We fit out dinosaur parks and build figures to order in our own small workshop. Our next one is a life-size animatronic Kentrosaurus, the spiked cousin of Stegosaurus. It stands on a lawn, moves and roars when visitors pass, and neither walks nor carries a rider.

1. We expect to sell 12 a year. Each should cost us no more than 25,000 euros, with any tooling spread over three years.
2. It is at least 4 m long, and stays within 5.5 m by 2.5 m, and 2.2 m high, in every movement.
3. It weighs no more than 300 kg, so that our small crane can set it down.
4. The neck rises and falls by 20° or more, the head turns through 35°, the mouth moves by 15° and the tail swings through 45°. The flanks breathe by 20 mm. A blink takes half a second at most.
5. A show lasts 10 s at most and runs up to 300 times a day. The roar is heard at the visitors' rail, 3 m away.
6. Our control box stands beside it. It gives 24 V DC, 400 W running and 33 A at peak. It only switches outputs on and off and reads simple contacts; it also has the visitor sensor and an amplifier, 15 W at 8 ohm. Its cables must unplug at the figure.
7. In a power cut, head and tail stay where they are.
8. It lives outdoors all year, in rain and sun, and is hosed down.
9. No plinth may show above the lawn. Our ground anchors are M16.
10. It bears 500 N of wind from the side and a fitter leaning on its flank with 500 N, both at once. The tip of any plate or spike bears a hand's 150 N.
11. Our fitters must reach wiring and drives on site with hand tools, and close the figure again the same day.

**Design reasoning**

The brief asks for two things that pull apart: a stiff body that people lean on, and a soft, closed hide that moves in six places. I separate them. A welded steel skeleton carries every load, and foam gives the shape. A laminated shell could do both for the trunk, but it can't bend at neck, flanks and tail, so it would need a skeleton at those joints anyway.

**Standing on a lawn without a plinth**

The two side loads come first. Wind acts on the upper frame, 1.16 m up, and the fitter at 0.93 m: 500 × 1.16 + 500 × 0.93 = 1,045 N m. I estimate the figure at 250 kg. With base rails 760 mm apart over their outer edges, its weight holds 250 × 9.81 × 0.38 = 930 N m. So it would tip if it stood loose, and four lugs with 18 mm holes take the M16 anchors. With the tail swung to the tipping side, 92 N m more, two of them hold about 320 N.

The base is 60 x 40 x 3 tube laid flat in the turf, with the soles level with its top. One column under the belly would be simpler, but it would show. Four posts hide in the legs instead, three of 60 x 3.5 pipe and one of 60 x 60 x 3 box tube. Even if each post works as a plain cantilever, a quarter of 1,000 N at 0.92 m gives 230 N m, or 28 MPa in the pipe. The posts bolt to the base with four M12 each. The base is hot-dip galvanised, since it lies wet; the other welded frames are painted.

Across the posts lie two outriggers of 80 x 60 x 3 tube. Between them run two lower rails and, on uprights, two upper ones, all of 40 x 40 x 3 tube and 200 mm apart in height. Fifteen hoops and sixteen stringers of 6 and 8 mm rod make the cage that the foam is glued to. Where a fitter leans, an 8 mm strut takes the push from hoop to lower rail, so the hoop isn't left to bend. All this is sawn, laser-cut and bent S235, which needs no tooling at 12 a year.

**Six movements from on-off switches**

The control box can only switch, and that rules out servos with encoders. A motor that reverses between limit switches would work, but one stuck switch could tear the hide. I use cranks that turn right round: the throw sets the travel, nothing reverses, and one park switch in each motor stops it in its resting pose. It is also the cheaper drive. Worm gears hold each pose without power, so no brakes are needed.

| Axis | Crank / lever, mm | Travel | Motor, rated | At the joint, by lever ratio |
|---|---|---|---|---|
| Neck | 40 / 185 | 26° | 30 N m, 10 rpm | 139 N m |
| Head | 17.5 / 50 | 41° | 10 N m, 12 rpm | 29 N m |
| Jaw | 15.5 / 85 | 21° | 1.8 N m, 30 rpm | 9.9 N m |
| Lids | 8 / 16 | 65° | 0.28 N m, 150 rpm | 0.56 N m for both |
| Flanks | 12.5 / 180 | 8° | 10 N m, 12 rpm | 72 N m each |
| Tail | 40 / 92 | 52° | 40 N m, 7.5 rpm | 92 N m |

Neck and head weigh about 62 N m on the neck's axis. Two springs of 4 mm wire, stretched by 90 mm at 1.54 N/mm, pull on a 151 mm arm: 2 × 139 N × 0.151 m = 42 N m. That leaves 20 N m, or 4.3 N m at the crank. If both springs broke, the crank would need 13.4 N m, still under half of its rating. The neck turns on a 25 mm shaft in two pillow blocks.

The tail is the long lever. I take 24 kg as an even rod 2.1 m long: 35 kg m² × 0.28 rad/s² = 10 N m to swing it in 4 s. The rest of the 92 N m is there for the skins. A clutch in the worm wheel slips at 60 N m, which is 65 N at the tail's tip, so a hand doesn't strip the gear. The tail hangs on an upright 25 mm shaft in two flanged bearings 148 mm apart. Its 24 kg lie nearer the root than an even rod's, about 0.9 m out; with 150 N on the tip that makes about 530 N m, so each bearing sees 3.6 kN against a static rating of about 7.8 kN.

The head turns on a 20 mm pin in two sealed ball bearings. One motor with two shaft ends works both lids, and another works both flanks. The push rods of head and flanks are 8 mm bar rather than M6 studding, which would buckle under a push on the snout or low on the flank.

A hand's 150 N on the snout puts 71 N m on the head's axis and 25 N m on a gearbox that bears 20. On the jaw's tip it puts 57 N m on the jaw's pin and 10 N m on a gearbox that bears 3.6. So these two motors have clutches in their worm wheels like the tail's, which slip at 15 and 3 N m. Both add to the cost.

**A hide that bends and stays shut**

Carving foam blocks by hand needs no moulds, but it takes days for each figure, and the hollows would never fit the cage twice alike. I mould self-skinning foam in its final colour, as 39 pieces. The moulds are the main tooling, and they pay only because the same set serves every order. The tops of the legs are the same in every stride, so one pair of shoulders and one of thighs would also serve other poses.

Foam mustn't rub on foam. Nine of the 39 pieces are 4 mm skins that bridge the joints, glued at their rims. The tail swings farthest, so its skins have two pleats 30 mm deep on the left, the side that is pressed together in the resting pose. I expect no more than 40% stretch anywhere.

Water will still get in at eyes and mouth. Head, trunk and tail have 10 mm drains at their low points, and the motors are IP65.

**Plates and spikes**

There are 13 pairs and two shoulder spikes, all different in shape. Casting or moulding them means 15 tools for 12 sets a year, so I sinter them in PA12, the pairs hollow. Each is glued to a steel stem. The worst 16 mm stem has its foot 532 mm from the tip: 150 × 0.532 = 80 N m, or 198 MPa. The worst 20 mm one sees 135 MPa over 705 mm. S235 would leave too little at 198 MPa, so the stems are S355. The shoulder spikes stand across their stems and would turn on a round one, so theirs are 25 mm square.

**Wiring, building, opening it again**

Three sockets with 4, 8 and 10 pins sit in the flat side of the right hind post, 110 to 200 mm above the lawn; no plug fits another's socket. The leads climb inside the post to a sealed junction box on the rails. From there each motor has its own cable with a keyed plug, and slack at the joints that it passes.

The base and the chassis are welded first and bolted together. Then come the motors, flank panels, tail, neck and head. Once the bare figure runs, the foam and the skins go on, and the plates and spikes last. A belly hatch on four M6 screws gives reach to the junction box, the loudspeaker and the flanks' hinge pins.

**Check against the brief**

1. Cost: not costed. Cranks with plain motors, untooled steelwork and sintered horns serve it; the foam moulds are the risk. Before release the moulds, spread over 36 figures, and one figure's parts and hours have to be priced.
2. Size: met. It is 4.55 m long as it rests and about 4.8 m at full stretch. The tail's spikes sweep just under 2 m, and the highest plate stands at 1.8 m.
3. Mass: estimated at 250 kg, to be weighed.
4. Movement: met by geometry, with neck 26°, head 41°, mouth 21°, tail 52°, flanks 23 mm at the pad's middle, and a blink in 0.4 s. The pull of the skins is to be tested.
5. Show: 8 s, met. The skins' life at 300 shows a day and the loudness at 3 m are to be tested.
6. Supply: met. The motors' ratings add up to 357 W and the loudspeaker takes 15 W; the motors' peaks add up to 32.4 A, and since the motors start at least half a second apart, they don't fall together.
7. Power cut: met by the worms. Both axes stand upright, so hardly any weight reaches the clutches, which hold 43 N m at the head and 138 at the tail.
8. Weather: to be tested with a hose. How long foam, paint and nylon last in the sun isn't shown, and needs a test too.
9. Lawn and anchors: met, with the base's top level with the lawn and 18 mm holes for M16.
10. Wind and fitter: met on the frame, with the anchors in. If the fitter leans on the moving part of the flank, the push goes into its drive, and that is to be tested. Plates and spikes: the stems meet 150 N, and the nylon beyond them sees 19 MPa at most, of about 45 that it bears when new. Sideways on the tail's last spikes, though, the clutch gives way until the crank stands at dead centre. The rod then carries about 3.6 kN into the motor's shaft, 50 mm from its face, and that is to be tested. It makes 317 MPa in 18 mm of C45, which yields at 305 MPa if only normalised, so the motor needs a thicker or tempered shaft before release.
11. Service: missed. The hatch serves the wiring and the flanks' hinges. For the other drives and the bearings a glued seam is peeled and glued again, and nothing shows yet that this fits into a day. These drives need openings that shut without glue before release, and the model doesn't have them. Where they fit between the rods of the cage, how their rims close and keep water out, and how much they add to the cost of the moulds has to be worked out.

One weakness lies outside these targets. Under a push of 150 N the clutches of head and jaw give way until their cranks stand at dead centre. The rods then carry about 1.5 kN and 0.7 kN into the motors' shafts, and that is to be tested. They see about 260 and 340 MPa, too near the 340 MPa at which C45 this thin yields if only normalised, and a fitter's hands are inside the visitors' rail, so this stays open until these two shafts are stronger as well.

design.py (build123d, millimetres) builds the pieces and their assembly, and ends with product, the parts list, where each made piece names the folder of its shop programs. Its other words: bodies: what moves as one, the first standing still; joins: how the copies of a body hold; joints: a tree, each at 0 in the pose drawn; loops: pins that close a linkage; springs: their two ends; cables: drawn only; order: each copy with the way it comes from, and how far; show: about six seconds of the product at work; slings: cloth or cord fast to two bodies; yearly: how many are made in a year; spec: the ratings, loads, sizes and flows of such a product; drives: what moves each axis; tools: tool points with their payload. Part 1 of 4:

FILE: design.py
import functools
import math
from bisect import bisect
from collections import namedtuple
from itertools import accumulate

from build123d import *


# Animatronic Kentrosaurus: a welded steel skeleton on a base, six crank drives, a foam hide with stretch skins over its joints, and hard plates and spikes.

ON_FLOOR = (Align.CENTER, Align.CENTER, Align.MIN)
HANGING = (Align.CENTER, Align.CENTER, Align.MAX)
X, Y, Z = Vector(1, 0, 0), Vector(0, 1, 0), Vector(0, 0, 1)
SIDES = {"left": -1, "right": 1}


def sloped(degrees):
    """The direction that runs aft and climbs by this angle."""
    return Vector(math.cos(math.radians(degrees)), 0, math.sin(math.radians(degrees)))


# ================================================================ the axes: their places and ranges
LAWN = 40  # the base lies in the lawn, and the soles are level with its top
NECK_AXIS = Vector(-790, 0, 936.5)  # across
HEAD_AXIS = Vector(-1235, 0, 1060)  # upright
JAW_AXIS = Vector(-1330, 0, 1228)  # across
EYE = Vector(-1296, 88, 1336)  # each lid turns about a lengthwise pin through its eye
TAIL_AXIS = Vector(900, 0, 1200)  # upright
TAIL_SWUNG = -24  # the tail stands to the left by this angle
TAIL = Plane(TAIL_AXIS, x_dir=X.rotate(Axis.Z, TAIL_SWUNG), z_dir=Z)
FORE, HIND = Vector(-520, 0, 870), Vector(380, 0, 1010)  # middles of the outriggers that the legs carry
TRACK = 350  # from the middle to each leg

# ================================================================ the outer form
# Rows of a limb: station, sideways place, low, high, half width, egg (narrower at the high side), slant of the section.
BODY = [(-1260, 0, 1020, 1330, 92, 0.1, 0), (-1165, 0, 958, 1305, 108, 0.1, 0), (-1078, 0, 905, 1256, 124, 0.12, 0),
        (-975, 0, 848, 1190, 144, 0.12, 0), (-880, 0, 795, 1178, 170, 0.12, 0), (-780, 0, 738, 1195, 205, 0.14, 0),
        (-680, 0, 682, 1255, 246, 0.16, 0), (-560, 0, 630, 1345, 290, 0.18, 0), (-400, 0, 604, 1430, 333, 0.2, 0),
        (-200, 0, 604, 1495, 364, 0.2, 0), (0, 0, 624, 1548, 370, 0.2, 0), (200, 0, 670, 1578, 354, 0.2, 0),
        (400, 0, 755, 1576, 320, 0.18, 0), (600, 0, 870, 1545, 266, 0.14, 0), (800, 0, 976, 1497, 204, 0.05, 0), (TAIL_AXIS.X, 0, 1006, 1468, 182, 0, 0)]
# The tail is measured from its axis, along itself.
TAIL_ROWS = [(0, 0, -190, 264, 178, 0, 0), (130, 0, -170, 232, 160, 0.02, 0), (275, 0, -156, 178, 140, -0.04, 0), (545, 0, -162, 114, 120, -0.14, 0),
             (875, 0, -164, 84, 104, -0.2, 0), (1150, 0, -130, 82, 90, -0.2, 0), (1345, 0, -78, 92, 76, -0.14, 0), (1520, 0, -18, 138, 64, -0.1, 0),
             (1695, 0, 58, 206, 56, -0.1, 0), (1860, 0, 138, 264, 48, -0.1, 0), (2125, 0, 274, 358, 32, -0.1, 0)]
HEAD = [(-1712, 0, 1122, 1352, 66, 0, 0), (-1660, 0, 1110, 1396, 72, 0, 0), (-1590, 0, 1108, 1421, 80, 0, 0),
        (-1520, 0, 1102, 1411, 90, 0.03, 0), (-1460, 0, 1076, 1406, 102, 0.03, 0), (-1390, 0, 1040, 1404, 116, 0.03, 0),
        (-1310, 0, 1006, 1406, 125, 0.02, 0), (-1235, 0, 985, 1404, 128, 0, 0), (-1100, 0, 985, 1404, 128, 0, 0)]
HEAD_FULL = [(-1712, 0.07), (-1320, 0.07), (-1235, 0), (-1100, 0)]  # how much squarer than an oval its section is
SNOUT, NAPE = (-1640, -1708), (HEAD_AXIS.X, -1107)  # where each end of the head starts to round off, and where it ends
# Legs run upward: height, distance from the middle, front, back, half width, egg, slant. Toes and soles
SHOULDER = [(790, TRACK, -716, -316, 136, 0, 0), (900, TRACK, -718, -330, 142, 0, 0), (1010, 314, -702, -334, 142, 0, 0),
            (1120, 236, -668, -322, 136, 0, 0), (1290, 30, -580, -300, 110, 0, 0)]
THIGH = [(930, TRACK, 134, 616, 152, 0, 0), (1040, TRACK, 136, 626, 154, 0, 0), (1180, 304, 160, 624, 156, 0, 0),
         (1330, 206, 204, 604, 150, 0, 0), (1520, -20, 270, 590, 120, 0, 0)]
# Swellings and furrows: station, angle round the limb, length, spread, height.
FORE_MUSCLES = [(800, 14, 56, 44, 10), (704, 24, 28, 40, -9), (596, -12, 52, 40, 8), (492, -30, 24, 50, -6), (1040, 30, 70, 22, -7)]
HIND_MUSCLES = [(780, -38, 56, 18, 14), (630, 60, 90, 16, 14), (670, 28, 120, 11, -9), (1040, 40, 150, 10, -12), (1080, -16, 170, 24, 8)]
Leg = namedtuple("Leg", "side outrigger lean rows")
LEGS = {
    "Left foreleg": Leg(-1, FORE, -7.5, [
        (LAWN, TRACK, -566, -272, 132, 0, 0), (110, TRACK, -558, -278, 126, 0, 0), (200, TRACK, -548, -290, 116, 0, 0),
        (320, TRACK, -550, -266, 120, 0, 0.05), (400, TRACK, -542, -246, 122, 0, 0.1), (480, TRACK, -534, -234, 122, 0, 0.1),
        (590, TRACK, -608, -262, 128, 0, 0.1), (700, TRACK, -684, -296, 132, 0, 0), *SHOULDER]),
    "Right foreleg": Leg(1, FORE, 11, [
        (LAWN, TRACK, -816, -534, 132, 0, 0), (110, TRACK, -804, -540, 126, 0, 0), (200, TRACK, -788, -538, 116, 0, 0),
        (320, TRACK, -776, -498, 120, 0, -0.05), (450, TRACK, -756, -436, 122, 0, -0.1), (560, TRACK, -728, -412, 126, 0, -0.1),
        (680, TRACK, -724, -364, 132, 0, 0), *SHOULDER]),
    "Left hind leg": Leg(-1, HIND, -20, [
        (LAWN, TRACK, 562, 886, 138, 0, 0), (110, TRACK, 564, 876, 134, 0, 0), (190, TRACK, 556, 818, 118, 0, 0),
        (290, TRACK, 508, 786, 118, 0, 0.1), (370, TRACK, 462, 730, 118, 0, 0.15), (490, TRACK, 385, 700, 126, 0, 0.2),
        (620, TRACK, 280, 662, 136, 0, 0.2), (720, TRACK, 192, 596, 142, 0, 0.15), (830, TRACK, 138, 586, 148, 0, 0.05), *THIGH]),
    "Right hind leg": Leg(1, HIND, 0, [
        (LAWN, TRACK, 222, 532, 138, 0, 0), (110, TRACK, 230, 528, 134, 0, 0), (190, TRACK, 250, 520, 118, 0, 0),
        (340, TRACK, 238, 524, 120, 0, 0), (490, TRACK, 194, 526, 126, 0, 0), (640, TRACK, 152, 526, 136, 0, 0),
        (790, TRACK, 134, 562, 146, 0, 0), *THIGH])}

# Folds: first and last station, pitch, height, the angle round the limb where they are deepest, their spread, and their lean.
NECK_FOLDS = [(-1170, -870, 38, 2.8, -42, 30, -12), (-1060, -700, 74, 5, 26, 26, -46), (-900, -640, 66, 2.5, -42, 24, -12)]
TAIL_FOLDS = [(330, 1820, 72, 2.4, -30, 26, 46), (110, 520, 96, 4, 32, 17, 72)]
CHEEK_FOLDS = [(-1560, -1250, 38, 1.5, -8, 28, -8), (-1520, -1260, 50, 2, -52, 16, 50)]
TRUNK_FOLDS = [(-480, 330, 104, 4, 34, 14, -90), (-460, 560, 92, 3, -54, 12, 70), (540, 880, 96, 3.5, 6, 28, 60), (-330, 170, 94, 7, -6, 20, -70)]  # the last are the ribs
LEG_FOLDS = [(150, 430, 50, 1.5, -40, 70, 6), (400, 800, 68, 2.6, -25, 55, 20), (760, 1340, 78, 2.4, -8, 44, -36)]
HEAD_SWELLS = [(-1312, 63, 56, 9, 19), (-1296, 34, 50, 9, 6), (-1335, -14, 60, 24, 8), (-1566, 50, 18, 60, 4), (-1606, 58, 17, 8, -6)]  # brow, orbit, jowl, beak, nostril
WITHERS = [(-682, 64, 18, 36, 22), (-634, 76, 18, 32, 14)]  # two slack folds
FLANK_SWELLS = [(-50, -20, 160, 17, 44), (-60, -39, 190, 7, -14)]  # the bulge over the ribs, and the crease under it
TOES = [(LAWN + 14, angle, 52, spread, 26) for angle, spread in ((-90, 7), (-56, 13))]
RING_POINTS = 32


def blend(rows, s):
    """The row at station s, on curves through the given rows that never overshoot them."""
    def rate(i, c):
        i = min(max(i, 0), len(rows) - 2)
        return (rows[i + 1][c] - rows[i][c]) / (rows[i + 1][0] - rows[i][0])

    def slope(i, c):
        p, q = rate(i - 1, c), rate(i, c)
        return 2 * p * q / (p + q) if p * q > 0 else 0

    k = min(max(bisect([r[0] for r in rows], s) - 1, 0), len(rows) - 2)
    h = rows[k + 1][0] - rows[k][0]
    t = (s - rows[k][0]) / h
    return [(1 + 2 * t) * (1 - t) ** 2 * rows[k][c] + t * (1 - t) ** 2 * h * slope(k, c)
            + t * t * (3 - 2 * t) * rows[k + 1][c] + t * t * (t - 1) * h * slope(k + 1, c) for c in range(1, len(rows[0]))]


def relief(s, angle, folds, swells):
    """How far folds and swellings lift the hide. The angle is 0 on either side and 90 on top."""
    lift = 0
    for first, last, pitch, height, at, spread, lean in folds:
        fade = min(max(min(s - first, last - s) / (1.5 * pitch), 0), 1)
        wave = 2 * math.pi * (s - lean * angle / 45) / pitch + 0.9 * math.sin(s / pitch) + 0.8 * math.sin(s / pitch / 1.5 + angle / 30)
        lift += height * fade * fade * (3 - 2 * fade) * math.exp(-((angle - at) / spread) ** 2) * math.sin(wave)
    return lift + sum(height * math.exp(-((s - mid) / length) ** 2 - ((angle - at) / spread) ** 2) for mid, at, length, spread, height in swells)


def ring(rows, s, size=(1, 1), folds=(), swells=(), count=RING_POINTS, full=None, sunk=0):
    """The points of one section, starting underneath; sunk lays them so far under the hide."""
    y, low, high, half, egg, slant = blend(rows, s)
    points = []
    for k in range(count):
        c, n = math.sin(2 * math.pi * k / count), -math.cos(2 * math.pi * k / count)
        before, lift, behind = (relief(s + step, 90 * n * (0.6 + 0.4 * n * n), folds, swells) for step in (-1, 0, 1))
        lift -= sunk * math.hypot(1, (behind - before) / 2)
        fuller = 1 + (blend(full, s)[0] if full else 0) * (2 * c * n) ** 2
        across = (half * (1 - egg * n) * fuller + lift) * c * size[0]
        up = ((high - low) / 2 * fuller + lift) * n * size[1]
        points.append(Vector(s + slant * up, y + across, (low + high) / 2 + up))
    return points


def steps(first, last, step):
    """Stations from first up to, but without, last."""
    count = round(abs(last - first) / step)
    return [(first + (last - first) * k / count, (1, 1)) for k in range(count)]


def dome(edge, tip, parts, blunt=1):
    """Stations that round a limb's end off; a small blunt keeps its height."""
    turns = [math.radians(84 * k / parts) for k in range(parts + 1)]
    return [(edge + (tip - edge) * math.sin(t), (math.cos(t), math.cos(t) ** blunt)) for t in turns]


def lofted(rings, seam):
    rings = [r[round(seam * len(r)):] + r[:round(seam * len(r))] for r in rings]
    return Solid.make_loft([Wire([Edge.make_spline(r, periodic=True, parameters=list(range(len(r) + 1)))]) for r in rings])


def hide(rows, stations, at=Plane.XY, seam=0.75, **form):
    """A limb's solid. Its first stations are wide apart, so that the loft starts smoothly, and its seam lies clear of the parting."""
    return lofted([[at.from_local_coords(p) for p in ring(rows, s, size, **form)] for s, size in stations], seam)


def depth_in(rows, point):
    """Above 0 inside the limb, below 0 outside it."""
    y, low, high, half, egg, _ = blend(rows, point.X)
    n = (2 * point.Z - low - high) / (high - low)
    return 1 - math.hypot((point.Y - y) / (half * (1 - egg * n)), n)


def onto_skin(rows, point, way):
    """Where a line along way leaves the limb near point, and the hide's normal there."""
    inner, outer = point - way * 60, point + way * 60
    for _ in range(16):
        middle = (inner + outer) / 2
        inner, outer = (middle, outer) if depth_in(rows, middle) > 0 else (inner, middle)
    return inner, Vector(*[depth_in(rows, inner - e) - depth_in(rows, inner + e) for e in (X, Y, Z)]).normalized()


def on_side(point, side):
    return Vector(point.X, side * point.Y, point.Z)


def placed(origin, x, z):
    """A place with this origin and z; its x is as near to the given one as can be."""
    z = z.normalized()
    return Plane(origin, x_dir=x - z * x.dot(z), z_dir=z).location


# ================================================================ plates and spikes
# Each pair shares one piece. Frame, root and tip of the right one, length and thickness of the base, diameter of the steel stem.
LIGHT_STEM, HEAVY_STEM = 16, 20  # for 150 N at the tip, up to 550 and up to 1100 from the foot
Horn = namedtuple("Horn", "frame root tip chord thick stem")
HORNS = {
    "Plate 1": Horn(Plane.XY, (-1070, 72, 1206), (-1033, 140, 1334), 84, 40, LIGHT_STEM),
    "Plate 2": Horn(Plane.XY, (-936, 56, 1166), (-904, 210, 1290), 84, 40, LIGHT_STEM),
    "Plate 3": Horn(Plane.XY, (-778, 83, 1171), (-817, 265, 1382), 92, 42, LIGHT_STEM),
    "Plate 4": Horn(Plane.XY, (-537, 169, 1266), (-589, 370, 1530), 108, 48, HEAVY_STEM),
    "Plate 5": Horn(Plane.XY, (-244, 208, 1364), (-301, 445, 1668), 140, 56, HEAVY_STEM),
    "Plate 6": Horn(Plane.XY, (83, 178, 1477), (22, 495, 1783), 156, 58, HEAVY_STEM),
    "Spike 1": Horn(Plane.XY, (416, 149, 1506), (507, 520, 1713), 66, 66, HEAVY_STEM),
    "Spike 2": Horn(Plane.XY, (792, 90, 1464), (847, 450, 1717), 64, 64, HEAVY_STEM),
    "Spike 3": Horn(TAIL, (215, 46, 190), (416, 290, 407), 62, 62, LIGHT_STEM),
    "Spike 4": Horn(TAIL, (400, 58, 130), (601, 230, 310), 56, 56, LIGHT_STEM),
    "Spike 5": Horn(TAIL, (760, 40, 83), (940, 150, 352), 55, 55, LIGHT_STEM),
    "Spike 6": Horn(TAIL, (1102, 45, 74), (1300, 160, 272), 48, 48, LIGHT_STEM),
    "Spike 7": Horn(TAIL, (1812, 29, 244), (1985, 130, 560), 44, 44, LIGHT_STEM)}
NECK_HORNS, TAIL_HORNS = [f"Plate {n}" for n in (1, 2, 3)], [f"Spike {n}" for n in range(3, 8)]
TRUNK_HORNS = [name for name in HORNS if name not in NECK_HORNS + TAIL_HORNS]
# Share of the length, of the chord and of the thickness, and the middle's shift aft in chords.
PLATE_SHAPE = [(-0.3, 0.94, 1.05, 0), (0, 0.94, 1, 0), (0.22, 0.94, 0.9, -0.01), (0.46, 0.96, 0.8, -0.04), (0.6, 0.82, 0.7, -0.01),
               (0.8, 0.48, 0.52, 0.02), (0.94, 0.2, 0.28, 0.01), (1, 0.06, 0.12, 0)]
SPIKE_SHAPE = [(-0.3, 1.2, 1.2, 0), (0, 1, 1, 0), (0.16, 0.78, 0.78, -0.04), (0.45, 0.64, 0.64, -0.08), (0.75, 0.5, 0.5, -0.06),
               (0.93, 0.32, 0.32, -0.02), (1, 0.14, 0.14, 0)]
HORN_WALL, HORN_SUNK, HORN_FLUTES, PLATE_RIBS, SPIKE_RIBS = 3, 7, 9, 0.035, 0.016  # the base is bedded into the hide
STEM_PLAY, STEM_SHARE, POWDER_WAY = 0.6, 0.42, 8  # the stem fills this share of a horn's length, and the horn stops on its end
# The shoulder spike: points of its middle line with their radii, from the root to the tip.
SHOULDER_SPIKE = [((-664, 462, 940), 20), ((-636, 482, 947), 44), ((-580, 536, 964), 41), ((-508, 600, 1002), 32), ((-420, 664, 1074), 26),
                  ((-350, 708, 1142), 19), ((-329, 720, 1164), 9)]
SHOULDER_SECTIONS = 24
SHOULDER_SEAT, SHOULDER_NORMAL = Vector(-612, 457, 950), Vector(-0.36, 0.92, 0.14).normalized()
SHOULDER_ROOT = Vector(FORE.X, TRACK, SHOULDER_SEAT.Z)
SHOULDER_WAY = (SHOULDER_SEAT - SHOULDER_ROOT).normalized()
SQUARE_STEM, SQUARE_STEM_IN = 25, 60  # square, since the spike stands across its stem, and for 750 N at the tip

Seat = namedtuple("Seat", "root way across length slant")


@functools.cache
def own_seat(name):
    """Where the right horn of a pair stands on its limb: its root, axis and chord, its length, and the slant of its base."""
    horn = HORNS[name]
    way = (Vector(horn.tip) - Vector(horn.root)).normalized()
    root, normal = onto_skin(TAIL_ROWS if horn.frame is TAIL else BODY, Vector(horn.root), way)
    across = X if horn.chord > horn.thick else -normal
    across = (across - way * across.dot(way)).normalized()
    slant = math.degrees(math.atan2(-normal.dot(across), normal.dot(way)))
    root -= way * HORN_SUNK / normal.dot(way)
    return Seat(root, way, across, round((Vector(horn.tip) - root).length), round(slant))


def seat(name, side):
    """The same on either side, in the figure."""
    frame, own = HORNS[name].frame, own_seat(name)
    root, way, across = (frame.from_local_coords(on_side(v, side)) for v in own[:3])
    return own._replace(root=root, way=way - frame.origin, across=across - frame.origin)


def horn_place(name, side):
    root, way, across, *_ = seat(name, side)
    return placed(root, across, way)


def fluted(plane, length, width, depth):
    """A horn's section: an oval with ribs that run up the horn."""
    count = 4 * HORN_FLUTES
    turns = [2 * math.pi * k / count for k in range(count)]
    ribs = [1 + depth * math.cos(HORN_FLUTES * t) for t in turns]
    points = [plane.from_local_coords((length / 2 * r * math.cos(t), width / 2 * r * math.sin(t), 0)) for t, r in zip(turns, ribs)]
    return Face(Wire([Edge.make_spline(points, periodic=True, parameters=list(range(count + 1)))]))


def make_horn(name):
    """A hollow plate or spike. A sleeve on four ribs takes its stem, and the powder leaves the tip through it."""
    horn, (*_, length, slant) = HORNS[name], own_seat(name)
    shape, ribs = (PLATE_SHAPE, PLATE_RIBS) if horn.chord > horn.thick else (SPIKE_SHAPE, SPIKE_RIBS)

    def section(share, wall, depth):
        chord, thick, shift = blend(shape, share)
        return fluted(Plane((shift * horn.chord, 0, share * length)), chord * horn.chord - 2 * wall, thick * horn.thick - 2 * wall, depth)

    def hollow(some, least):
        return [section(s, HORN_WALL + 1, 0) for s in some for chord, thick, shift in [blend(shape, s)]
                if min((chord - 2 * abs(shift)) * horn.chord, thick * horn.thick) > least]

    shares = [k / 10 for k in range(-3, 10)] + [0.96, 1]
    below, beyond = shares[1:bisect(shares, STEM_SHARE)], shares[bisect(shares, STEM_SHARE):]
    with BuildPart() as piece:
        loft([section(s, 0, ribs) for s in shares])
        with BuildPart(mode=Mode.SUBTRACT):
            loft(hollow(below, horn.stem + 6 * HORN_WALL))
            Cylinder(horn.stem / 2 + HORN_WALL, 2 * length, mode=Mode.SUBTRACT)
            with PolarLocations(0, 2, 45, 180):
                Box(2 * horn.chord, HORN_WALL, 2 * length, mode=Mode.SUBTRACT)
        loft(hollow(beyond, 5 * HORN_WALL), mode=Mode.SUBTRACT)
        Cylinder((horn.stem + STEM_PLAY) / 2, 2 * round(STEM_SHARE * length), mode=Mode.SUBTRACT)
        Cylinder(POWDER_WAY / 2, round(beyond[0] * length) + 2, align=ON_FLOOR, mode=Mode.SUBTRACT)
        split(bisect_by=Plane.XY.rotated((0, -slant, 0)))
    return piece.part


def shoulder_spike_plane(side):
    root, tip = (on_side(Vector(SHOULDER_SPIKE[k][0]), side) for k in (0, -1))
    return Plane(placed(root, Z, tip - root))


def make_shoulder_spike(side):
    frame = shoulder_spike_plane(side)
    line = [frame.to_local_coords(on_side(Vector(p), side)) for p, _ in SHOULDER_SPIKE]
    rows = [(p.Z, p.X, p.Y, 2 * r) for p, (_, r) in zip(line, SHOULDER_SPIKE)]
    stations = [line[-1].Z * k / SHOULDER_SECTIONS for k in range(SHOULDER_SECTIONS + 1)]
    sections = [(Plane((x, y, s)), d) for s in stations for x, y, d in [blend(rows, s)]]
    base = Plane(frame.location.inverse() * placed(on_side(SHOULDER_SEAT, side), X, on_side(SHOULDER_NORMAL, side)))
    with BuildPart() as spike:
        loft([fluted(plane, d, d, SPIKE_RIBS) for plane, d in sections])
        split(bisect_by=base)
        with Locations(frame.location.inverse() * placed(on_side(SHOULDER_SEAT, side), Z, on_side(SHOULDER_WAY, side))):
            Box(SQUARE_STEM + STEM_PLAY, SQUARE_STEM + STEM_PLAY, 2 * SQUARE_STEM_IN, mode=Mode.SUBTRACT)
    return spike.part


# ================================================================ stock, and what sawn, bent and cut pieces have in common
Bar = namedtuple("Bar", "section length mitres bores", defaults=((0, 0), ()))  # along z, from 0
Bore = namedtuple("Bore", "at along d depth kind", defaults=("drill",))  # kind: drill, ream, tap, or core for foam
Rod = namedtuple("Rod", "d corners")  # bent in the xy plane
Belt = namedtuple("Belt", "low low_r high high_r")  # two circles on the y axis, and the straights that touch both
BEND_RADIUS = 2  # rod diameters
HOOP_GAP, WELD_BITE, VENT_D = 1, 0.015, 5
SHAFT_PLAY, LEAD_IN = 0.02, 0.8


def box_tube(w, h, wall):
    return {"type": "box", "w": w, "h": h, "wall": wall, "r": 1.5 * wall}


def round_bar(d):
    return {"type": "round", "d": d}


def cross_hole(section, station, d, way=Y, through=True, kind="drill"):
    """A hole square to a bar, from the face that way points to; through one wall or both."""
    size = section.get("d") or section["w" if way.X else "h"]
    return Bore(way * size / 2 + Z * station, -way, d, size if through else section["wall"] + 1, kind)


def vented(section, length, mitres=(0, 0), way=Y):
    """A tube that welding shuts at both ends."""
    return Bar(section, length, mitres, [cross_hole(section, length / 2, VENT_D, way, False)])


def plate_hole(x, y, thick, d, kind="drill"):
    return Bore(Vector(x, y, thick), -Z, d, thick, kind)


def drill(bores):
    for bore in bores:
        with Locations(Plane(bore.at, z_dir=bore.along)):
            Cylinder(bore.d / 2, bore.depth, align=ON_FLOOR, mode=Mode.SUBTRACT)


def sawn(bar):
    section, spare = bar.section, 100
    with BuildPart() as piece:
        with BuildSketch(Plane.XY.offset(-spare)):
            if section["type"] == "box":
                RectangleRounded(section["w"], section["h"], section["r"])
                RectangleRounded(section["w"] - 2 * section["wall"], section["h"] - 2 * section["wall"], section["r"] - section["wall"], mode=Mode.SUBTRACT)
            elif section["type"] == "rect":
                Rectangle(section["w"], section["h"])
            else:
                Circle(section["d"] / 2)
                if section["type"] == "tube":
                    Circle(section["d"] / 2 - section["wall"], mode=Mode.SUBTRACT)
        extrude(amount=bar.length + 2 * spare)
        for station, mitre, keep in zip((0, bar.length), bar.mitres, (Keep.TOP, Keep.BOTTOM)):
            split(bisect_by=Plane(Z * station, z_dir=Z.rotate(Axis.Y, -mitre)), keep=keep)
        drill(bar.bores)
    return piece.part


def bent(rod):
    with BuildPart() as piece:
        with BuildLine() as path:
            FilletPolyline(*rod.corners, radius=BEND_RADIUS * rod.d)
        with BuildSketch(Plane(Vector(rod.corners[0]), z_dir=Vector(rod.corners[1]) - Vector(rod.corners[0]))):
            Circle(rod.d / 2)
        sweep(path=path.wire())
    return piece.part


def grown(belt, by):
    return Belt(belt.low, belt.low_r + by, belt.high, belt.high_r + by)


def belt_straight(belt):
    """The ends of a belt's straight on the +x side, and its outward normal."""
    lean = math.asin((belt.low_r - belt.high_r) / (belt.high - belt.low))
    out = Vector(math.cos(lean), math.sin(lean))
    return Y * belt.low + out * belt.low_r, Y * belt.high + out * belt.high_r, out


def belt_line(belt, gap=0):
    """A belt's outline; with a gap, it starts and ends in the middle of a straight."""
    a, b, _ = belt_straight(belt)
    c, d = Vector(-b.X, b.Y), Vector(-a.X, a.Y)
    middle, half = (a + b) / 2, (b - a).normalized() * gap / 2
    with BuildLine() as line:
        Line(middle + half if gap else a, b)
        ThreePointArc(b, (0, belt.high + belt.high_r), c)
        Line(c, d)
        ThreePointArc(d, (0, belt.low - belt.low_r), a)
        if gap:
            Line(a, middle - half)
    return line.wire()


def lever_outline(length, root_r, tip_r):
    """An arm along +x with round ends."""
    return Face(belt_line(Belt(0, root_r, length, tip_r))).rotate(Axis.Z, -90)


def turned(steps_along, bore=()):
    """A round piece along z from rows of (diameter, length); its ends and the mouths of its bore are chamfered."""
    with BuildPart() as piece:
        for rows, mode in ((steps_along, Mode.ADD), (bore, Mode.SUBTRACT)):
            for start, (d, length) in zip(accumulate((row[1] for row in rows), initial=0), rows):
                with Locations((0, 0, start)):
                    Cylinder(d / 2, length, align=ON_FLOOR, mode=mode)
        ends = piece.faces().filter_by(Plane.XY).sort_by(Axis.Z)
        chamfer([*ends[0].edges(), *ends[-1].edges()], LEAD_IN)
    return piece.part


# ================================================================ bought parts
# ISO threads: pitch, socket head across and high, across flats, hexagon head, nut, thin nut, washer across and thick, clearance hole.
Metric = namedtuple("Metric", "pitch cap_d cap_h flats head nut thin_nut washer_d washer clear")
METRIC = {3: Metric(0.5, 5.5, 3, 5.5, 2, 2.4, 1.5, 7, 0.5, 3.4),
          4: Metric(0.7, 7, 4, 7, 2.8, 3.2, 2, 9, 0.8, 4.5), 6: Metric(1, 10, 6, 10, 4, 5.2, 3, 12, 1.6, 6.6),
          8: Metric(1.25, 13, 8, 13, 5.3, 6.8, 4, 16, 1.6, 9), 10: Metric(1.5, 16, 10, 16, 6.4, 8.4, 5, 20, 2, 11),
          12: Metric(1.75, 18, 12, 18, 7.5, 10.8, 6, 24, 2.5, 13.5), 14: Metric(2, 21, 14, 21, 8.8, 12.8, 7, 28, 2.5, 15)}


@functools.cache
def make_cap_screw(d, length):
    size = METRIC[d]
    with BuildPart() as screw:
        Cylinder(size.cap_d / 2, size.cap_h, align=ON_FLOOR)
        Cylinder(d / 2, length, align=HANGING)
        with BuildSketch(Plane.XY.offset(size.cap_h)):
            RegularPolygon(0.4 * d, 6, major_radius=False)
        extrude(amount=-0.55 * d, mode=Mode.SUBTRACT)
    return screw.part


@functools.cache
def make_bolt(d, length):
    with BuildPart() as bolt:
        with BuildSketch():
            RegularPolygon(METRIC[d].flats / 2, 6, major_radius=False)
        extrude(amount=METRIC[d].head)
        Cylinder(d / 2, length, align=HANGING)
    return bolt.part


@functools.cache
def make_nut(d, thin=False):
    with BuildPart() as nut:
        with BuildSketch():
            RegularPolygon(METRIC[d].flats / 2, 6, major_radius=False)
            Circle(d / 2, mode=Mode.SUBTRACT)
        extrude(amount=METRIC[d].thin_nut if thin else METRIC[d].nut)
    return nut.part


LOCK_COLLARS = {8: (12.2, 10.4, 2.4), 12: (16.9, 14.4, 3.6), 14: (19.7, 16.8, 4.2)}  # ISO 7040: the collar round the nylon, across at its foot and top, and high


@functools.cache
def make_lock_nut(d):
    foot, top, high = LOCK_COLLARS[d]
    with BuildPart() as nut:
        add(make_nut(d))
        with Locations((0, 0, METRIC[d].nut)):
            Cone(foot / 2, top / 2, high, align=ON_FLOOR)
            Cylinder(d / 2, high, align=ON_FLOOR, mode=Mode.SUBTRACT)
    return nut.part


@functools.cache
def make_ring(outside, inside, height):
    """Washers, the rings of ball bearings, and coil springs as they sit."""
    with BuildPart() as piece:
        Cylinder(outside / 2, height, align=ON_FLOOR)
        Cylinder(inside / 2, height, align=ON_FLOOR, mode=Mode.SUBTRACT)
    return piece.part


def make_washer(d):
    return make_ring(METRIC[d].washer_d, {10: 10.5, 12: 13, 14: 15}[d], METRIC[d].washer)


@functools.cache
def make_stud(d, length, socket=False):
    """Threaded rod and set screws, from z = 0 down."""
    with BuildPart() as stud:
        Cylinder(d / 2, length, align=HANGING)
        if socket:
            with BuildSketch():
                RegularPolygon(d / 4, 6, major_radius=False)
            extrude(amount=-0.39 * length, mode=Mode.SUBTRACT)
    return stud.part


Clip = namedtuple("Clip", "groove outside thick gap")
E_CLIP, CIRCLIP = Clip(8, 16, 1, 6.6), Clip(19, 25.5, 1.2, 3.6)  # DIN 6799 8 and DIN 471 20
CLIP_GROOVE = 0.1  # wider than the clip


@functools.cache
def make_clip(clip):
    with BuildPart() as piece:
        with BuildSketch():
            Circle(clip.outside / 2)
            Circle(clip.groove / 2, mode=Mode.SUBTRACT)
            Rectangle(clip.outside, clip.gap, align=(Align.MIN, Align.CENTER), mode=Mode.SUBTRACT)
        extrude(amount=clip.thick)
    return piece.part


# Female rod ends by bore: the ball's width, the eye's width and diameter, the ball, centre to end, thread length, neck, hexagon, its length.
RodEnd = namedtuple("RodEnd", "wide eye_wide eye ball reach thread neck flats hexagon kilonewtons grams ball_grams pin_length")
ROD_ENDS = {10: RodEnd(14, 10.5, 26, 19.05, 43, 20, 15, 17, 6.5, 14, 55.1, 16.9, 35), 6: RodEnd(9, 6.75, 18, 12.7, 30, 12, 10, 11, 5, 6.8, 19.6, 5.4, 20),
            3: RodEnd(6, 4.5, 12, 7.94, 21, 10, 6.5, 7, 3, 2.4, 4.5, 1.5, 14)}


@functools.cache
def make_rod_end(d):
    """The ball's bore runs along z, the shank along +x."""
    size = ROD_ENDS[d]
    with BuildPart() as eye:
        Cylinder(size.eye / 2, size.eye_wide)
        with BuildSketch(Plane.YZ.offset(size.eye / 2 - 1)):
            Circle(size.neck / 2)
        extrude(amount=size.reach - size.eye / 2 + 1)
        with BuildSketch(Plane.YZ.offset(size.reach)):
            RegularPolygon(size.flats / 2, 6, major_radius=False)
        extrude(amount=-size.hexagon)
        drill([Bore(X * size.reach, -X, d, size.thread)])
        Sphere(size.ball / 2 + 0.03, mode=Mode.SUBTRACT)
    return eye.part


@functools.cache
def make_rod_end_ball(d):
    size = ROD_ENDS[d]
    with BuildPart() as ball:
        Sphere(size.ball / 2)
        Cylinder(size.ball, size.wide, mode=Mode.INTERSECT)
        Cylinder(d / 2, size.wide, mode=Mode.SUBTRACT)
    return ball.part


# Sealed angled cable plugs, M12 and M8 (IEC 61076-2): the socket's thread and its length, the body, the arm and its height.
Plug = namedtuple("Plug", "thread socket d high arm arm_length arm_at")
M12_PLUG, M8_PLUG = Plug(12, 9, 20, 36, 18, 38, 25), Plug(8, 7, 12, 22, 11, 26, 15)
# Worm gear motors: the mounting face is z = 0, the shaft points up, the motor's can lies toward -x and ends in its socket.
Motor = namedtuple("Motor", "length width thick end can can_length shaft out key screw rows spread tapped plug")
LARGE = Motor(135, 100, 80, 50, 78, 130, 18, 35, 6, 8, (-65, 35), 35, 14, M12_PLUG)
MEDIUM = Motor(100, 70, 55, 35, 54, 100, 12, 20, 4, 6, (-50, 25), 25, 12, M12_PLUG)
SMALL = Motor(58, 40, 33, 18, 31.5, 52, 8, 15, 0, 4, (-35, 13), 15, 6, M8_PLUG)
TINY = Motor(46, 32, 25, 14.5, 27.7, 47, 6, 14, 0, 3, (-25, 8), 9, 5, M8_PLUG)
KEY_DEPTH = 0.3  # DIN 6885 keyways are this much deeper than the key stands


def motor_holes(motor):
    return [Vector(x, y) for x in motor.rows for y in (-motor.spread, motor.spread)]


def motor_cutouts(motor):
    """The holes that a motor asks of its plate."""
    with BuildSketch() as holes:
        Circle(0.85 * motor.shaft + 1)
        with Locations(*motor_holes(motor)):
            Circle(METRIC[motor.screw].clear / 2)
    return holes.sketch


def can_end(motor):
    return Vector(motor.end - motor.length - motor.can_length, 0, -motor.thick / 2)


def motor_socket(motor):
    return can_end(motor) + (Y - Z) * round(motor.can / 6)


def drive_face(motor):
    """From a shaft's axis to the top of its key, or to its flat."""
    return motor.shaft / 2 + (motor.key / 2 - 0.5 if motor.key else -motor.shaft / 4 + 1)


@functools.cache
def make_motor(motor):
    with BuildPart() as case:
        with BuildSketch():
            with Locations((motor.end - motor.length / 2, 0)):
                RectangleRounded(motor.length, motor.width, motor.width / 10)
        extrude(amount=-motor.thick)
        with Locations(Plane(can_end(motor), z_dir=X)):
            Cylinder(motor.can / 2, motor.can_length, align=ON_FLOOR)
        fillet(case.faces().sort_by(Axis.X)[0].edges(), motor.can / 12)
        with Locations(Plane(motor_socket(motor), z_dir=-X)):
            Cylinder(motor.plug.thread / 2, motor.plug.socket, align=ON_FLOOR)
        drill([Bore(Vector(), -Z, motor.shaft + 0.04, motor.thick), *[Bore(at, -Z, motor.screw, motor.tapped) for at in motor_holes(motor)]])
    return case.part


@functools.cache
def make_cable_plug(plug):
    """It screws down on z = 0, and its cable leaves along +x."""
    with BuildPart() as piece:
        Cylinder(plug.d / 2, plug.high, align=ON_FLOOR)
        with BuildSketch(Plane.YZ):
            with Locations((0, plug.arm_at)):
                Circle(plug.arm / 2)
        extrude(amount=plug.arm_length)
        Cylinder(plug.thread / 2, plug.socket + 1, align=ON_FLOOR, mode=Mode.SUBTRACT)
    return piece.part


@functools.cache
def make_motor_shaft(motor, both=False):
    """With its key fitted, or its flat, on the +y side."""
    with BuildPart() as shaft:
        with Locations((0, 0, motor.out)):
            Cylinder((motor.shaft - SHAFT_PLAY) / 2, motor.thick + motor.out * (1 + both), align=HANGING)
        chamfer(shaft.edges().filter_by(GeomType.CIRCLE), 0.4)
        middles = [0.65 * motor.out, -motor.thick - 0.65 * motor.out][:1 + both]
        with Locations(*[(0, drive_face(motor), z) for z in middles]):
            if motor.key:
                Box(motor.key - SHAFT_PLAY, motor.key, 0.6 * motor.out, align=(Align.CENTER, Align.MAX, Align.CENTER))
            else:
                Box(motor.shaft, motor.shaft, 0.8 * motor.out, align=(Align.CENTER, Align.MIN, Align.CENTER), mode=Mode.SUBTRACT)
    return shaft.part


# UCP205 pillow block and UCFL205 flanged unit, and the inner ring that both have.
BEARING_BORE, RING_D, RING_LENGTH, RING_SHORT, INSERT_D, INSERT_WIDE = 25, 33.7, 34.1, 14.3, 52, 17
GRUB_D, GRUB_LENGTH, GRUB_AT, GRUB_TURNS = 6, 5, 14.8, (30, 150)
BLOCK_HIGH, BLOCK_FOOT, BLOCK_BOLTS, BLOCK_SLOT, BLOCK_HUB, BLOCK_BODY = 36.5, (140, 38, 15), 105, (18, 13), 69, 25
UNIT_HIGH, UNIT_OVAL, UNIT_BOLTS, UNIT_HOLE, UNIT_HUB = 16, (130, 68, 14), 99, 16, 27


def bearing_insert(plane):
    """The sealed outer ring's face, and the room for the inner ring."""
    with Locations(plane):
        Cylinder(RING_D / 2 + 0.05, 4 * INSERT_WIDE, mode=Mode.SUBTRACT)
        with Locations((0, 0, -INSERT_WIDE), (0, 0, INSERT_WIDE)):
            Cylinder(INSERT_D / 2 - 2, INSERT_WIDE, mode=Mode.SUBTRACT)


@functools.cache
def make_pillow_block():
    with BuildPart() as block:
        with BuildSketch():
            RectangleRounded(*BLOCK_FOOT[:2], 11)
            with GridLocations(BLOCK_BOLTS, 0, 2, 1):
                SlotOverall(*BLOCK_SLOT, mode=Mode.SUBTRACT)
        extrude(amount=BLOCK_FOOT[2])
        with BuildSketch(Plane.XZ):
            with Locations((0, BLOCK_HIGH)):
                Circle(BLOCK_HUB / 2)
            Trapezoid(BLOCK_HUB + 10, BLOCK_HIGH, 82, align=(Align.CENTER, Align.MIN))
        extrude(amount=BLOCK_BODY / 2, both=True)
        with Locations(Location((0, 0, BLOCK_HIGH), (0, 40, 0))):  # the grease nipple
            Cylinder(3, BLOCK_HUB / 2 + 7, align=ON_FLOOR)
        bearing_insert(Plane(Z * BLOCK_HIGH, z_dir=Y))
    return block.part


@functools.cache
def make_flange_unit():
    length, width, thick = UNIT_OVAL
    with BuildPart() as unit:
        with BuildSketch():
            add(lever_outline(UNIT_BOLTS / 2, width / 2, (length - UNIT_BOLTS) / 2))
            mirror(about=Plane.YZ)
            with GridLocations(UNIT_BOLTS, 0, 2, 1):
                Circle(UNIT_HOLE / 2, mode=Mode.SUBTRACT)
        extrude(amount=thick)
        Cylinder(width / 2 - 2, UNIT_HUB, align=ON_FLOOR)
        with Locations(Plane(Z * (thick + UNIT_HUB) / 2, z_dir=X - Y)):  # the grease nipple
            Cylinder(3, width / 2 + 7, align=ON_FLOOR)
        bearing_insert(Plane.XY.offset(UNIT_HIGH))
    return unit.part


GRUB_WAYS = [X.rotate(Axis.Z, turn) for turn in GRUB_TURNS]


@functools.cache
def make_inner_ring():
    with BuildPart() as piece:
        with Locations((0, 0, -RING_SHORT)):
            add(make_ring(RING_D, BEARING_BORE, RING_LENGTH))
        drill([Bore(Z * GRUB_AT, way, GRUB_D, RING_D) for way in GRUB_WAYS])
    return piece.part


BALL_BORE, BALL_RING, BALL_OUTSIDE, BALL_WIDE = 20, 27, 42, 12  # 6004-2RS
BUSH_BORE, BUSH_D, BUSH_LENGTH, BUSH_FLANGE, BUSH_LIP, BUSH_TIGHT = 10, 16, 10, 22, 3, 0.04  # s7 in H7


@functools.cache
def make_bush():
    with BuildPart() as bush:
        Cylinder(BUSH_FLANGE / 2, BUSH_LIP, align=ON_FLOOR)
        Cylinder((BUSH_D + BUSH_TIGHT) / 2, BUSH_LENGTH, align=ON_FLOOR)
        Cylinder(BUSH_BORE / 2, BUSH_LENGTH, align=ON_FLOOR, mode=Mode.SUBTRACT)
    return bush.part


# Sealed panel sockets, with the sizes of GX20: the panel's back lies on z = 0, and the plug comes from +z.
SOCKET_THREAD, SOCKET_HOLE, SOCKET_FRONT, SOCKET_BACK, SOCKET_BORE, SOCKET_FLANGE, SOCKET_NUT = 20, 20.25, 13, 8.5, 17, (24, 2.5), (23, 2)
SOCKET_CIRCLE, SOCKET_CUPS, SOCKET_PINS = 11, 5, {4: (2, 0), 8: (1.5, 1), 10: (1, 2)}  # the pins' diameter, and how many stand in the middle


@functools.cache
def make_socket(poles):
    pin, inner = SOCKET_PINS[poles]
    with BuildPart() as socket:
        with BuildSketch():
            Circle(SOCKET_THREAD / 2)
            Circle(SOCKET_BORE / 2, mode=Mode.SUBTRACT)
            with Locations((0, SOCKET_BORE / 2)):  # the slot for the plug's key
                Rectangle(2.2, 1.2, mode=Mode.SUBTRACT)
        extrude(amount=SOCKET_FRONT)
        Cylinder(SOCKET_THREAD / 2, SOCKET_BACK, align=HANGING)
        Cylinder(SOCKET_FLANGE[0] / 2, SOCKET_FLANGE[1], align=HANGING)
        with BuildSketch(Plane.XY.offset(-SOCKET_BACK - SOCKET_CUPS)):
            with PolarLocations(SOCKET_CIRCLE / 2, poles - inner):
                Circle(pin / 2)
            if inner:
                with GridLocations(3 * pin, 0, inner, 1):
                    Circle(pin / 2)
        extrude(amount=SOCKET_CUPS + SOCKET_BACK + SOCKET_FRONT - 2)
    return socket.part


@functools.cache
def make_socket_nut():
    with BuildPart() as nut:
        with BuildSketch():
            RegularPolygon(SOCKET_NUT[0] / 2, 6, major_radius=False)
            Circle(SOCKET_THREAD / 2, mode=Mode.SUBTRACT)
        extrude(amount=SOCKET_NUT[1])
    return nut.part


# Loudspeaker: the back of its flange lies on z = 0, and it faces +z.
SPEAKER_WIDE, SPEAKER_CUT, SPEAKER_PITCH, SPEAKER_TRAY, SPEAKER_MAGNET, SPEAKER_DEEP, SPEAKER_SHEET = 102, 93, 81.5, 21, 60, 37, 0.8
SPEAKER_TAGS = Vector(0, -SPEAKER_MAGNET / 2 - 5, -SPEAKER_TRAY)


def make_speaker():
    rim, floor = SPEAKER_CUT / 2 - 0.6, SPEAKER_MAGNET / 2 + 3
    with BuildPart() as speaker:
        with BuildSketch():
            RectangleRounded(SPEAKER_WIDE, SPEAKER_WIDE, 14)
            with GridLocations(SPEAKER_PITCH, SPEAKER_PITCH, 2, 2):
                Circle(METRIC[4].clear / 2, mode=Mode.SUBTRACT)
        extrude(amount=SPEAKER_SHEET)
        Cone(floor, rim, SPEAKER_TRAY, align=HANGING)
        Cylinder(SPEAKER_MAGNET / 2, SPEAKER_DEEP, align=HANGING)
        with Locations((0, 0, SPEAKER_SHEET)):  # the paper cone
            Cone(SPEAKER_MAGNET / 4, rim - 2, SPEAKER_TRAY - 3, align=HANGING, mode=Mode.SUBTRACT)
        with Locations(SPEAKER_TAGS - X * 3, SPEAKER_TAGS + X * 3):
            Box(2.4, 12, 0.5)
    return speaker.part


# Sealed junction box with two terminal strips in it. Each cable gland: the end that it is on, its place across, and its height.
BOX, BOX_LID, BOX_LUG, BOX_SCREWS, GLAND = (80, 160, 60), 12, (20, 184, 4), 174, (19, 8, 20)
GLANDS = {"Jaw": (-1, -60, 44), "Lid": (-1, -36, 44), "Head": (-1, 12, 44), "Neck": (-1, 36, 44), "Breathing": (-1, 60, 44), "Speaker": (-1, 40, 17),
          "Power": (1, 60, 44), "Motor": (1, 24, 44), "Tail": (1, -12, 44), "Signal": (1, -60, 44)}


def gland_place(name):
    end, y, z = GLANDS[name]
    return Plane((end * BOX[0] / 2, y, z), x_dir=Y, z_dir=X * end)


def make_junction_box():
    flats, hexagon, length = GLAND
    with BuildPart() as box:
        with BuildSketch():
            RectangleRounded(*BOX[:2], 6)
        extrude(amount=BOX[2])
        with BuildSketch(Plane.XY.offset(BOX[2])):
            RectangleRounded(BOX[0] + 2, BOX[1] + 2, 7)
        extrude(amount=BOX_LID)
        with BuildSketch():
            RectangleRounded(*BOX_LUG[:2], 4)
            with GridLocations(0, BOX_SCREWS, 1, 2):
                Circle(METRIC[4].clear / 2, mode=Mode.SUBTRACT)
        extrude(amount=BOX_LUG[2])
        with BuildSketch(*map(gland_place, GLANDS)):
            RegularPolygon(flats / 2, 6, major_radius=False)
        extrude(amount=hexagon)
        with Locations(*map(gland_place, GLANDS)):
            Cylinder(flats / 2 - 1, length, align=ON_FLOOR)
    return box.part


GROMMET_HOLE, GROMMET_WALL, GROMMET_LIP, GROMMET_BARB = 20, 1, (2, 1.5), 0.5
PLUG_HEAD, PLUG_DEEP, PLUG_WALL, PLUG_RIB, PLUG_RIBS, PLUG_TIGHT = 5, 17, 1.6, (1.2, 0.9), 4, 0.08
TIE_WIDE, TIE_THICK, TIE_HEAD = 4.8, 1.3, (8, 5.6)


@functools.cache
def make_grommet(hole, panel):
    """A snap-in bushing with four barbed fingers."""
    with BuildPart() as grommet:
        Cylinder(hole / 2, panel, align=HANGING)
        with Locations((0, 0, -panel)):
            Cone(hole / 2 - GROMMET_BARB, hole / 2 + GROMMET_BARB, panel, align=HANGING)
        with PolarLocations(hole / 2, 4, 45):
            Box(hole / 4, 2, 2 * panel, align=HANGING, mode=Mode.SUBTRACT)
        Cylinder(hole / 2 + GROMMET_LIP[0], GROMMET_LIP[1], align=ON_FLOOR)
        Cylinder(hole / 2 - GROMMET_WALL, 6 * panel, mode=Mode.SUBTRACT)
    return grommet.part


@functools.cache
def make_plug(w, h, wall):
    """Its ribs are drawn as they sit, bent back in the tube."""
    with BuildPart() as plug:
        with BuildSketch():
            RectangleRounded(w, h, 1.5 * wall)
        extrude(amount=PLUG_HEAD)
        with BuildSketch():
            Rectangle(w - 2 * (wall + PLUG_RIB[0]), h - 2 * (wall + PLUG_RIB[0]))
        extrude(amount=-PLUG_DEEP)
        with BuildSketch(*[Plane.XY.offset(-PLUG_DEEP * (k + 1) / (PLUG_RIBS + 0.6)) for k in range(PLUG_RIBS)]):
            RectangleRounded(w - 2 * wall + PLUG_TIGHT, h - 2 * wall + PLUG_TIGHT, (wall + PLUG_TIGHT) / 2)
        extrude(amount=PLUG_RIB[1])
        inset = 2 * (wall + PLUG_RIB[0] + PLUG_WALL)
        Box(w - inset, h - inset, PLUG_DEEP, align=HANGING, mode=Mode.SUBTRACT)
    return plug.part


def make_cable_tie(corners):
    """Drawn tight round these corners, with its head on the first side, which runs along x."""
    with BuildPart() as tie:
        with BuildSketch():
            bundle = Polygon(*corners, align=None)
            offset(amount=TIE_THICK)
            add(bundle, mode=Mode.SUBTRACT)
            with Locations((Vector(corners[0]) + Vector(corners[1])) / 2):
                Rectangle(*TIE_HEAD, align=(Align.CENTER, Align.MAX))
        extrude(amount=TIE_WIDE / 2, both=True)
    return tie.part


# ================================================================ base and leg posts
TUBE, WALL = 40, 3
SQUARE, FLAT_TUBE = box_tube(TUBE, TUBE, WALL), box_tube(60, TUBE, WALL)
POST, SQUARE_POST, OUTRIGGER = {"type": "tube", "d": 60, "wall": 3.5}, box_tube(60, 60, WALL), box_tube(80, 60, WALL)
BASE_FROM, BASE_TO = -850, 950
BASE_CROSS_AT = (BASE_FROM + FLAT_TUBE["w"] / 2, (BASE_FROM + BASE_TO) / 2, BASE_TO - FLAT_TUBE["w"] / 2)
ANCHOR, ANCHOR_HOLE, ANCHOR_Y = (70, 60, 8), 18, 260  # for M16 ground anchors
FOOT, FOOT_THICK, FOOT_BOLTS, CABLE_WAY, FOOT_DRAIN = 150, 10, 110, 40, (90, 20)
POST_FROM = LAWN + 2 * FOOT_THICK
# The sockets sit in the flat side of one post, above the lawn. Height and poles; no plug fits another's socket.
SOCKET_LEG, SOCKETS = "Right hind leg", {"Power": (240, 4), "Motor": (195, 8), "Signal": (150, 10)}
ZINC_VENT, ZINC_VENT_AT = 12, 35  # the base is hot-dip galvanised inside and out, and drains by the same holes


def dipped(length):
    return Bar(FLAT_TUBE, length, bores=[cross_hole(FLAT_TUBE, at, ZINC_VENT) for at in (ZINC_VENT_AT, length - ZINC_VENT_AT)])


BASE_RAIL, BASE_CROSS = dipped(BASE_TO - BASE_FROM), dipped(2 * TRACK - FLAT_TUBE["w"])


def post_rise(leg):
    return leg.outrigger.Z - OUTRIGGER["h"] / 2 - POST_FROM


def foot_of(leg):
    return Vector(leg.outrigger.X - post_rise(leg) * math.tan(math.radians(leg.lean)), leg.side * TRACK, LAWN)


def post_place(leg):
    return placed(foot_of(leg) + Z * (POST_FROM - LAWN), X, Z.rotate(Axis.Y, leg.lean))


POSTS = {name: Bar(POST, post_rise(leg) / math.cos(math.radians(leg.lean)), (leg.lean, leg.lean)) for name, leg in LEGS.items()}
POSTS[SOCKET_LEG] = POSTS[SOCKET_LEG]._replace(section=SQUARE_POST, bores=[cross_hole(SQUARE_POST, z - POST_FROM, SOCKET_HOLE, through=False) for z, _ in SOCKETS.values()])
FOOT_BOLTS_AT = [foot_of(leg) + corner.position for leg in LEGS.values() for corner in GridLocations(FOOT_BOLTS, FOOT_BOLTS, 2, 2).local_locations]


def make_base_rail():
    return sawn(BASE_RAIL)


def make_base_cross():
    return sawn(BASE_CROSS)


def make_post(leg_name):
    return sawn(POSTS[leg_name])


def make_anchor_lug():
    with BuildPart() as lug:
        with BuildSketch() as outline:
            Rectangle(*ANCHOR[:2], align=(Align.MIN, Align.CENTER))
            fillet(outline.vertices().group_by(Axis.X)[-1], 15)
            with Locations((ANCHOR[0] - ANCHOR[1] / 2, 0)):
                Circle(ANCHOR_HOLE / 2, mode=Mode.SUBTRACT)
        extrude(amount=ANCHOR[2])
    return lug.part


def flange(opening):
    with BuildPart() as plate:
        with BuildSketch():
            RectangleRounded(FOOT, FOOT, 10)
            add(opening, mode=Mode.SUBTRACT)
            with GridLocations(FOOT_BOLTS, FOOT_BOLTS, 2, 2):
                Circle(METRIC[12].clear / 2, mode=Mode.SUBTRACT)
        extrude(amount=FOOT_THICK)
    return plate.part


def make_foot_plate():
    return flange(Circle(CABLE_WAY / 2 + 2))


def make_base_plate():
    """Its slot lets water out of the post on both sides of the rail."""
    return flange(SlotOverall(*FOOT_DRAIN, rotation=90))


# ================================================================ chassis
OUTRIGGER_HALF, RAIL_Y, RAIL_SLOPE, RAIL_GAP = 390, 115, 10, 200
RAIL_INNER, RAIL_OUTER = RAIL_Y - TUBE / 2, RAIL_Y + TUBE / 2
RAILS = Plane(FORE + Vector(OUTRIGGER["w"] / 2, 0, -2), x_dir=sloped(RAIL_SLOPE), z_dir=sloped(RAIL_SLOPE + 90))  # on the lower rails
FORE_TOP, HIND_TOP = FORE.Z + OUTRIGGER["h"] / 2, HIND.Z + OUTRIGGER["h"] / 2
BRACKET = 8  # thickness of the heavy plates
BOOM_LOW, BOOM_GAP, BOOM_TO = 1155, 100, 800  # top of the lower boom, room between the tail plates, end of the booms
BOOM_HIGH = BOOM_LOW + BOOM_GAP + 2 * BRACKET
GROMMETS_AT = (-50, 0, 50)
OUTRIGGER_BAR = Bar(OUTRIGGER, 2 * OUTRIGGER_HALF, bores=[cross_hole(OUTRIGGER, OUTRIGGER_HALF + side * TRACK, CABLE_WAY, through=False) for side in (-1, 1)])
HIND_OUTRIGGER = OUTRIGGER_BAR._replace(bores=[*OUTRIGGER_BAR.bores, *[cross_hole(OUTRIGGER, OUTRIGGER_HALF + y, GROMMET_HOLE, -Y, False) for y in GROMMETS_AT]])
FORE_UPRIGHT, HIND_UPRIGHT = vented(SQUARE, 200, way=X), vented(SQUARE, BOOM_HIGH - HIND_TOP, way=X)
TOP_CROSS, MIDDLE_CROSS = Bar(SQUARE, 2 * RAIL_OUTER), vented(SQUARE, 2 * RAIL_INNER)
LOWER_RAIL = vented(SQUARE, (HIND.X - FORE.X - OUTRIGGER["w"]) / sloped(RAIL_SLOPE).X, (RAIL_SLOPE, RAIL_SLOPE), -X)
UPPER_RAIL = vented(SQUARE, (HIND.X - FORE.X - TUBE) / sloped(RAIL_SLOPE).X, (RAIL_SLOPE, RAIL_SLOPE), -X)
BOOM, BOOM_STRUT = Bar(FLAT_TUBE, BOOM_TO - HIND.X - TUBE / 2), vented(FLAT_TUBE, BOOM_GAP)
ARM_Y, ARM_SECTION, ARM_LENGTH = 62, {"type": "rect", "w": 40, "h": 20}, 305
ARM_TO = FORE.X - OUTRIGGER["w"] / 2
NECK_ARM = Bar(ARM_SECTION, ARM_LENGTH, bores=[cross_hole(ARM_SECTION, ARM_TO - NECK_AXIS.X + k * BLOCK_BOLTS / 2, 10, kind="tap") for k in (-1, 1)])
HOOK_PIN_D, SPRING_ANCHOR_AT = 12, 190
SPRING_ANCHOR = Bar(round_bar(HOOK_PIN_D), 2 * RAIL_INNER)
SERVICE, SERVICE_AT, SPEAKER_AT, BOX_AT = (200, 2 * RAIL_Y + 20, 4), 660, -40, 58
RAIL_TIES_AT, RAIL_TIE = (560, 200), [(-6, -TUBE / 2 - 6), (6, -TUBE / 2 - 6), *[(x * TUBE / 2, y * TUBE / 2) for x, y in ((1, -1), (1, 1), (-1, 1), (-1, -1))]]
SERVICE_PLANE = Plane(RAILS.location * Pos(SERVICE_AT, 0, TUBE / 2))

BOX_PLACE = SERVICE_PLANE.location * Pos(BOX_AT, 0, SERVICE[2])
SPEAKER_PLACE = SERVICE_PLANE.location * Location((SPEAKER_AT, 0, 0), (180, 0, 0))
BOX_SCREWS_AT = [BOX_PLACE * Pos(0, side * BOX_SCREWS / 2, BOX_LUG[2]) for side in (-1, 1)]
SPEAKER_SCREWS = [SPEAKER_PLACE * Pos(0, 0, SPEAKER_SHEET) * at for at in GridLocations(SPEAKER_PITCH, SPEAKER_PITCH, 2, 2).local_locations]
SERVICE_BORES = [plate_hole(*tuple(SERVICE_PLANE.to_local_coords(at.position))[:2], SERVICE[2], 4, "tap") for at in BOX_SCREWS_AT + SPEAKER_SCREWS]


def on_rails(x, y, z):
    return RAILS.from_local_coords((x, y, z))


def upper_rail_at(x, rise=0):
    """The point at this x that lies so far above the middle line of the upper rails."""
    start = on_rails(0, 0, RAIL_GAP + rise)
    return start + RAILS.x_dir * (x - start.X) / RAILS.x_dir.X


def make_fore_outrigger():
    return sawn(OUTRIGGER_BAR)


def make_hind_outrigger():
    return sawn(HIND_OUTRIGGER)


def make_fore_upright():
    return sawn(FORE_UPRIGHT)


def make_hind_upright():
    return sawn(HIND_UPRIGHT)


def make_top_cross():
    return sawn(TOP_CROSS)


def make_middle_cross():
    return sawn(MIDDLE_CROSS)


def make_lower_rail():
    return sawn(LOWER_RAIL)


def make_upper_rail():
    return sawn(UPPER_RAIL)


def make_boom():
    return sawn(BOOM)


def make_boom_strut():
    return sawn(BOOM_STRUT)


def make_neck_arm():
    return sawn(NECK_ARM)


def make_spring_anchor():
    return sawn(SPRING_ANCHOR)


def make_service_plate():
    with BuildPart() as plate:
        with BuildSketch():
            RectangleRounded(*SERVICE[:2], 10)
            with Locations((SPEAKER_AT, 0)):
                Circle(SPEAKER_CUT / 2, mode=Mode.SUBTRACT)
        extrude(amount=SERVICE[2])
        drill(SERVICE_BORES)
    return plate.part


# ================================================================ cranks and rods, which all six axes have
# Motor, throw, thickness, radii of hub and tip, size of the pin, set screw and its length.
Crank = namedtuple("Crank", "motor throw thick hub tip pin grub grub_length")
LARGE_CRANK, HEAD_CRANK = Crank(LARGE, 40, 15, 20, 14, 10, 6, 8), Crank(MEDIUM, 17.5, 10, 14, 8, 6, 4, 6)
BREATH_CRANK, JAW_CRANK, LID_CRANK = HEAD_CRANK._replace(throw=12.5), Crank(SMALL, 15.5, 6, 9, 7, 6, 3, 6), Crank(TINY, 8, 6, 7, 4.5, 3, 3, 4)
# A crank's outer face (z outward), the middles of both balls, and the way that the lever's pin points from its lever.
Link = namedtuple("Link", "crank face crank_ball lever_ball lever_way length")


def standoff(pin):
    """A ball is clamped on a nut that spaces it from its lever."""
    return METRIC[pin].nut + ROD_ENDS[pin].wide / 2


def link(crank, motor_place, lever_ball, length, branch, lever_side=1):
    """Turns the crank to where a rod of this length reaches the lever."""
    motor = Plane(motor_place)
    centre = motor.origin + motor.z_dir * (lever_ball - motor.origin).dot(motor.z_dir)
    reach = (lever_ball - centre).length
    angle = math.degrees(math.acos(round((crank.throw ** 2 + reach ** 2 - length ** 2) / (2 * crank.throw * reach), 9)))
    throw = (lever_ball - centre).normalized().rotate(Axis((0, 0, 0), motor.z_dir), branch * angle)
    face = Plane(centre - motor.z_dir * standoff(crank.pin), x_dir=throw, z_dir=motor.z_dir)
    return Link(crank, face, centre + throw * crank.throw, lever_ball, motor.z_dir * lever_side, length)


def far_end(motor, motor_place):
    """The back of a motor with two shafts."""
    return motor_place * Location((0, 0, -motor.thick), (180, 0, 0))


def crank_bores(crank):
    return [plate_hole(0, 0, crank.thick, crank.motor.shaft, "ream"), plate_hole(crank.throw, 0, crank.thick, crank.pin, "tap"),
            Bore(Vector(0, crank.hub, crank.thick / 2), -Y, crank.grub, crank.hub - crank.motor.shaft / 4, "tap")]


def make_crank(crank):
    with BuildPart() as piece:
        with BuildSketch():
            add(lever_outline(crank.throw, crank.hub, crank.tip))
            if crank.motor.key:
                Rectangle(crank.motor.key, drive_face(crank.motor) + KEY_DEPTH, align=(Align.CENTER, Align.MIN), mode=Mode.SUBTRACT)
        extrude(amount=crank.thick)
        drill(crank_bores(crank))
    return piece.part


# ================================================================ neck
NOSE_FROM, NOSE_TOP, NECK_POST_FROM = HEAD_AXIS.X - 25, HEAD_AXIS.Z, 905
DECK_THICK = 6
DECK_TOP = NOSE_TOP + DECK_THICK
DECK_EDGE, DECK_TIES_AT, TIE_SLOT, TIE_WEB = -40, (-920, -1020), (8, 6), 6  # the head's cables are tied along the left edge
DECK_TIE = [(-10, 0), (TIE_WEB, 0), (TIE_WEB, DECK_THICK), (-10, DECK_THICK)]
DECK = [(-1125, DECK_EDGE), (-755, DECK_EDGE), (-755, 42), (-860, 42), (-912, 92), (-1012, 92), (-1062, 40), (-1125, 40)]
NECK_LEVER, NECK_LEVER_ANGLE, LEVER_THICK, NECK_SPRING_AT = 185, 55, 10, 155
NECK_SHAFT, SHAFT_D = 2 * ARM_Y + 46, BEARING_BORE
NOSE = Bar(SQUARE, NECK_AXIS.X + TUBE / 2 - NOSE_FROM, bores=[cross_hole(SQUARE, HEAD_AXIS.X - NOSE_FROM, SHAFT_D)])
NECK_POST = Bar(SQUARE, NOSE_TOP - TUBE - NECK_POST_FROM, bores=[cross_hole(SQUARE, NECK_AXIS.Z - NECK_POST_FROM, SHAFT_D)])
NECK_LEVER_BORES = [plate_hole(0, 0, LEVER_THICK, SHAFT_D), plate_hole(NECK_SPRING_AT, 0, LEVER_THICK, HOOK_PIN_D), plate_hole(NECK_LEVER, 0, LEVER_THICK, 10, "tap")]
NECK_MOTOR = placed(on_rails(80, RAIL_INNER, RAIL_GAP / 2), -RAILS.x_dir, -Y)
NECK_MOTOR_PLATE = (-85, 55, RAIL_GAP + 30)
NECK_LINK = link(LARGE_CRANK, NECK_MOTOR, NECK_AXIS + sloped(NECK_LEVER_ANGLE) * NECK_LEVER + Y * (TUBE / 2 + LEVER_THICK + standoff(10)), 287, 1, -1)
# Two springs bear two thirds of the weight of neck and head.
SPRING_WIRE, SPRING_D, SPRING_COILS, SPRING_FREE, SPRINGS_Y = 4, 32, 77, 365, (-52, 0)
SPRING_PIN, SPRING_PIN_AT = Bar(round_bar(HOOK_PIN_D), 102), NECK_AXIS + sloped(NECK_LEVER_ANGLE) * NECK_SPRING_AT
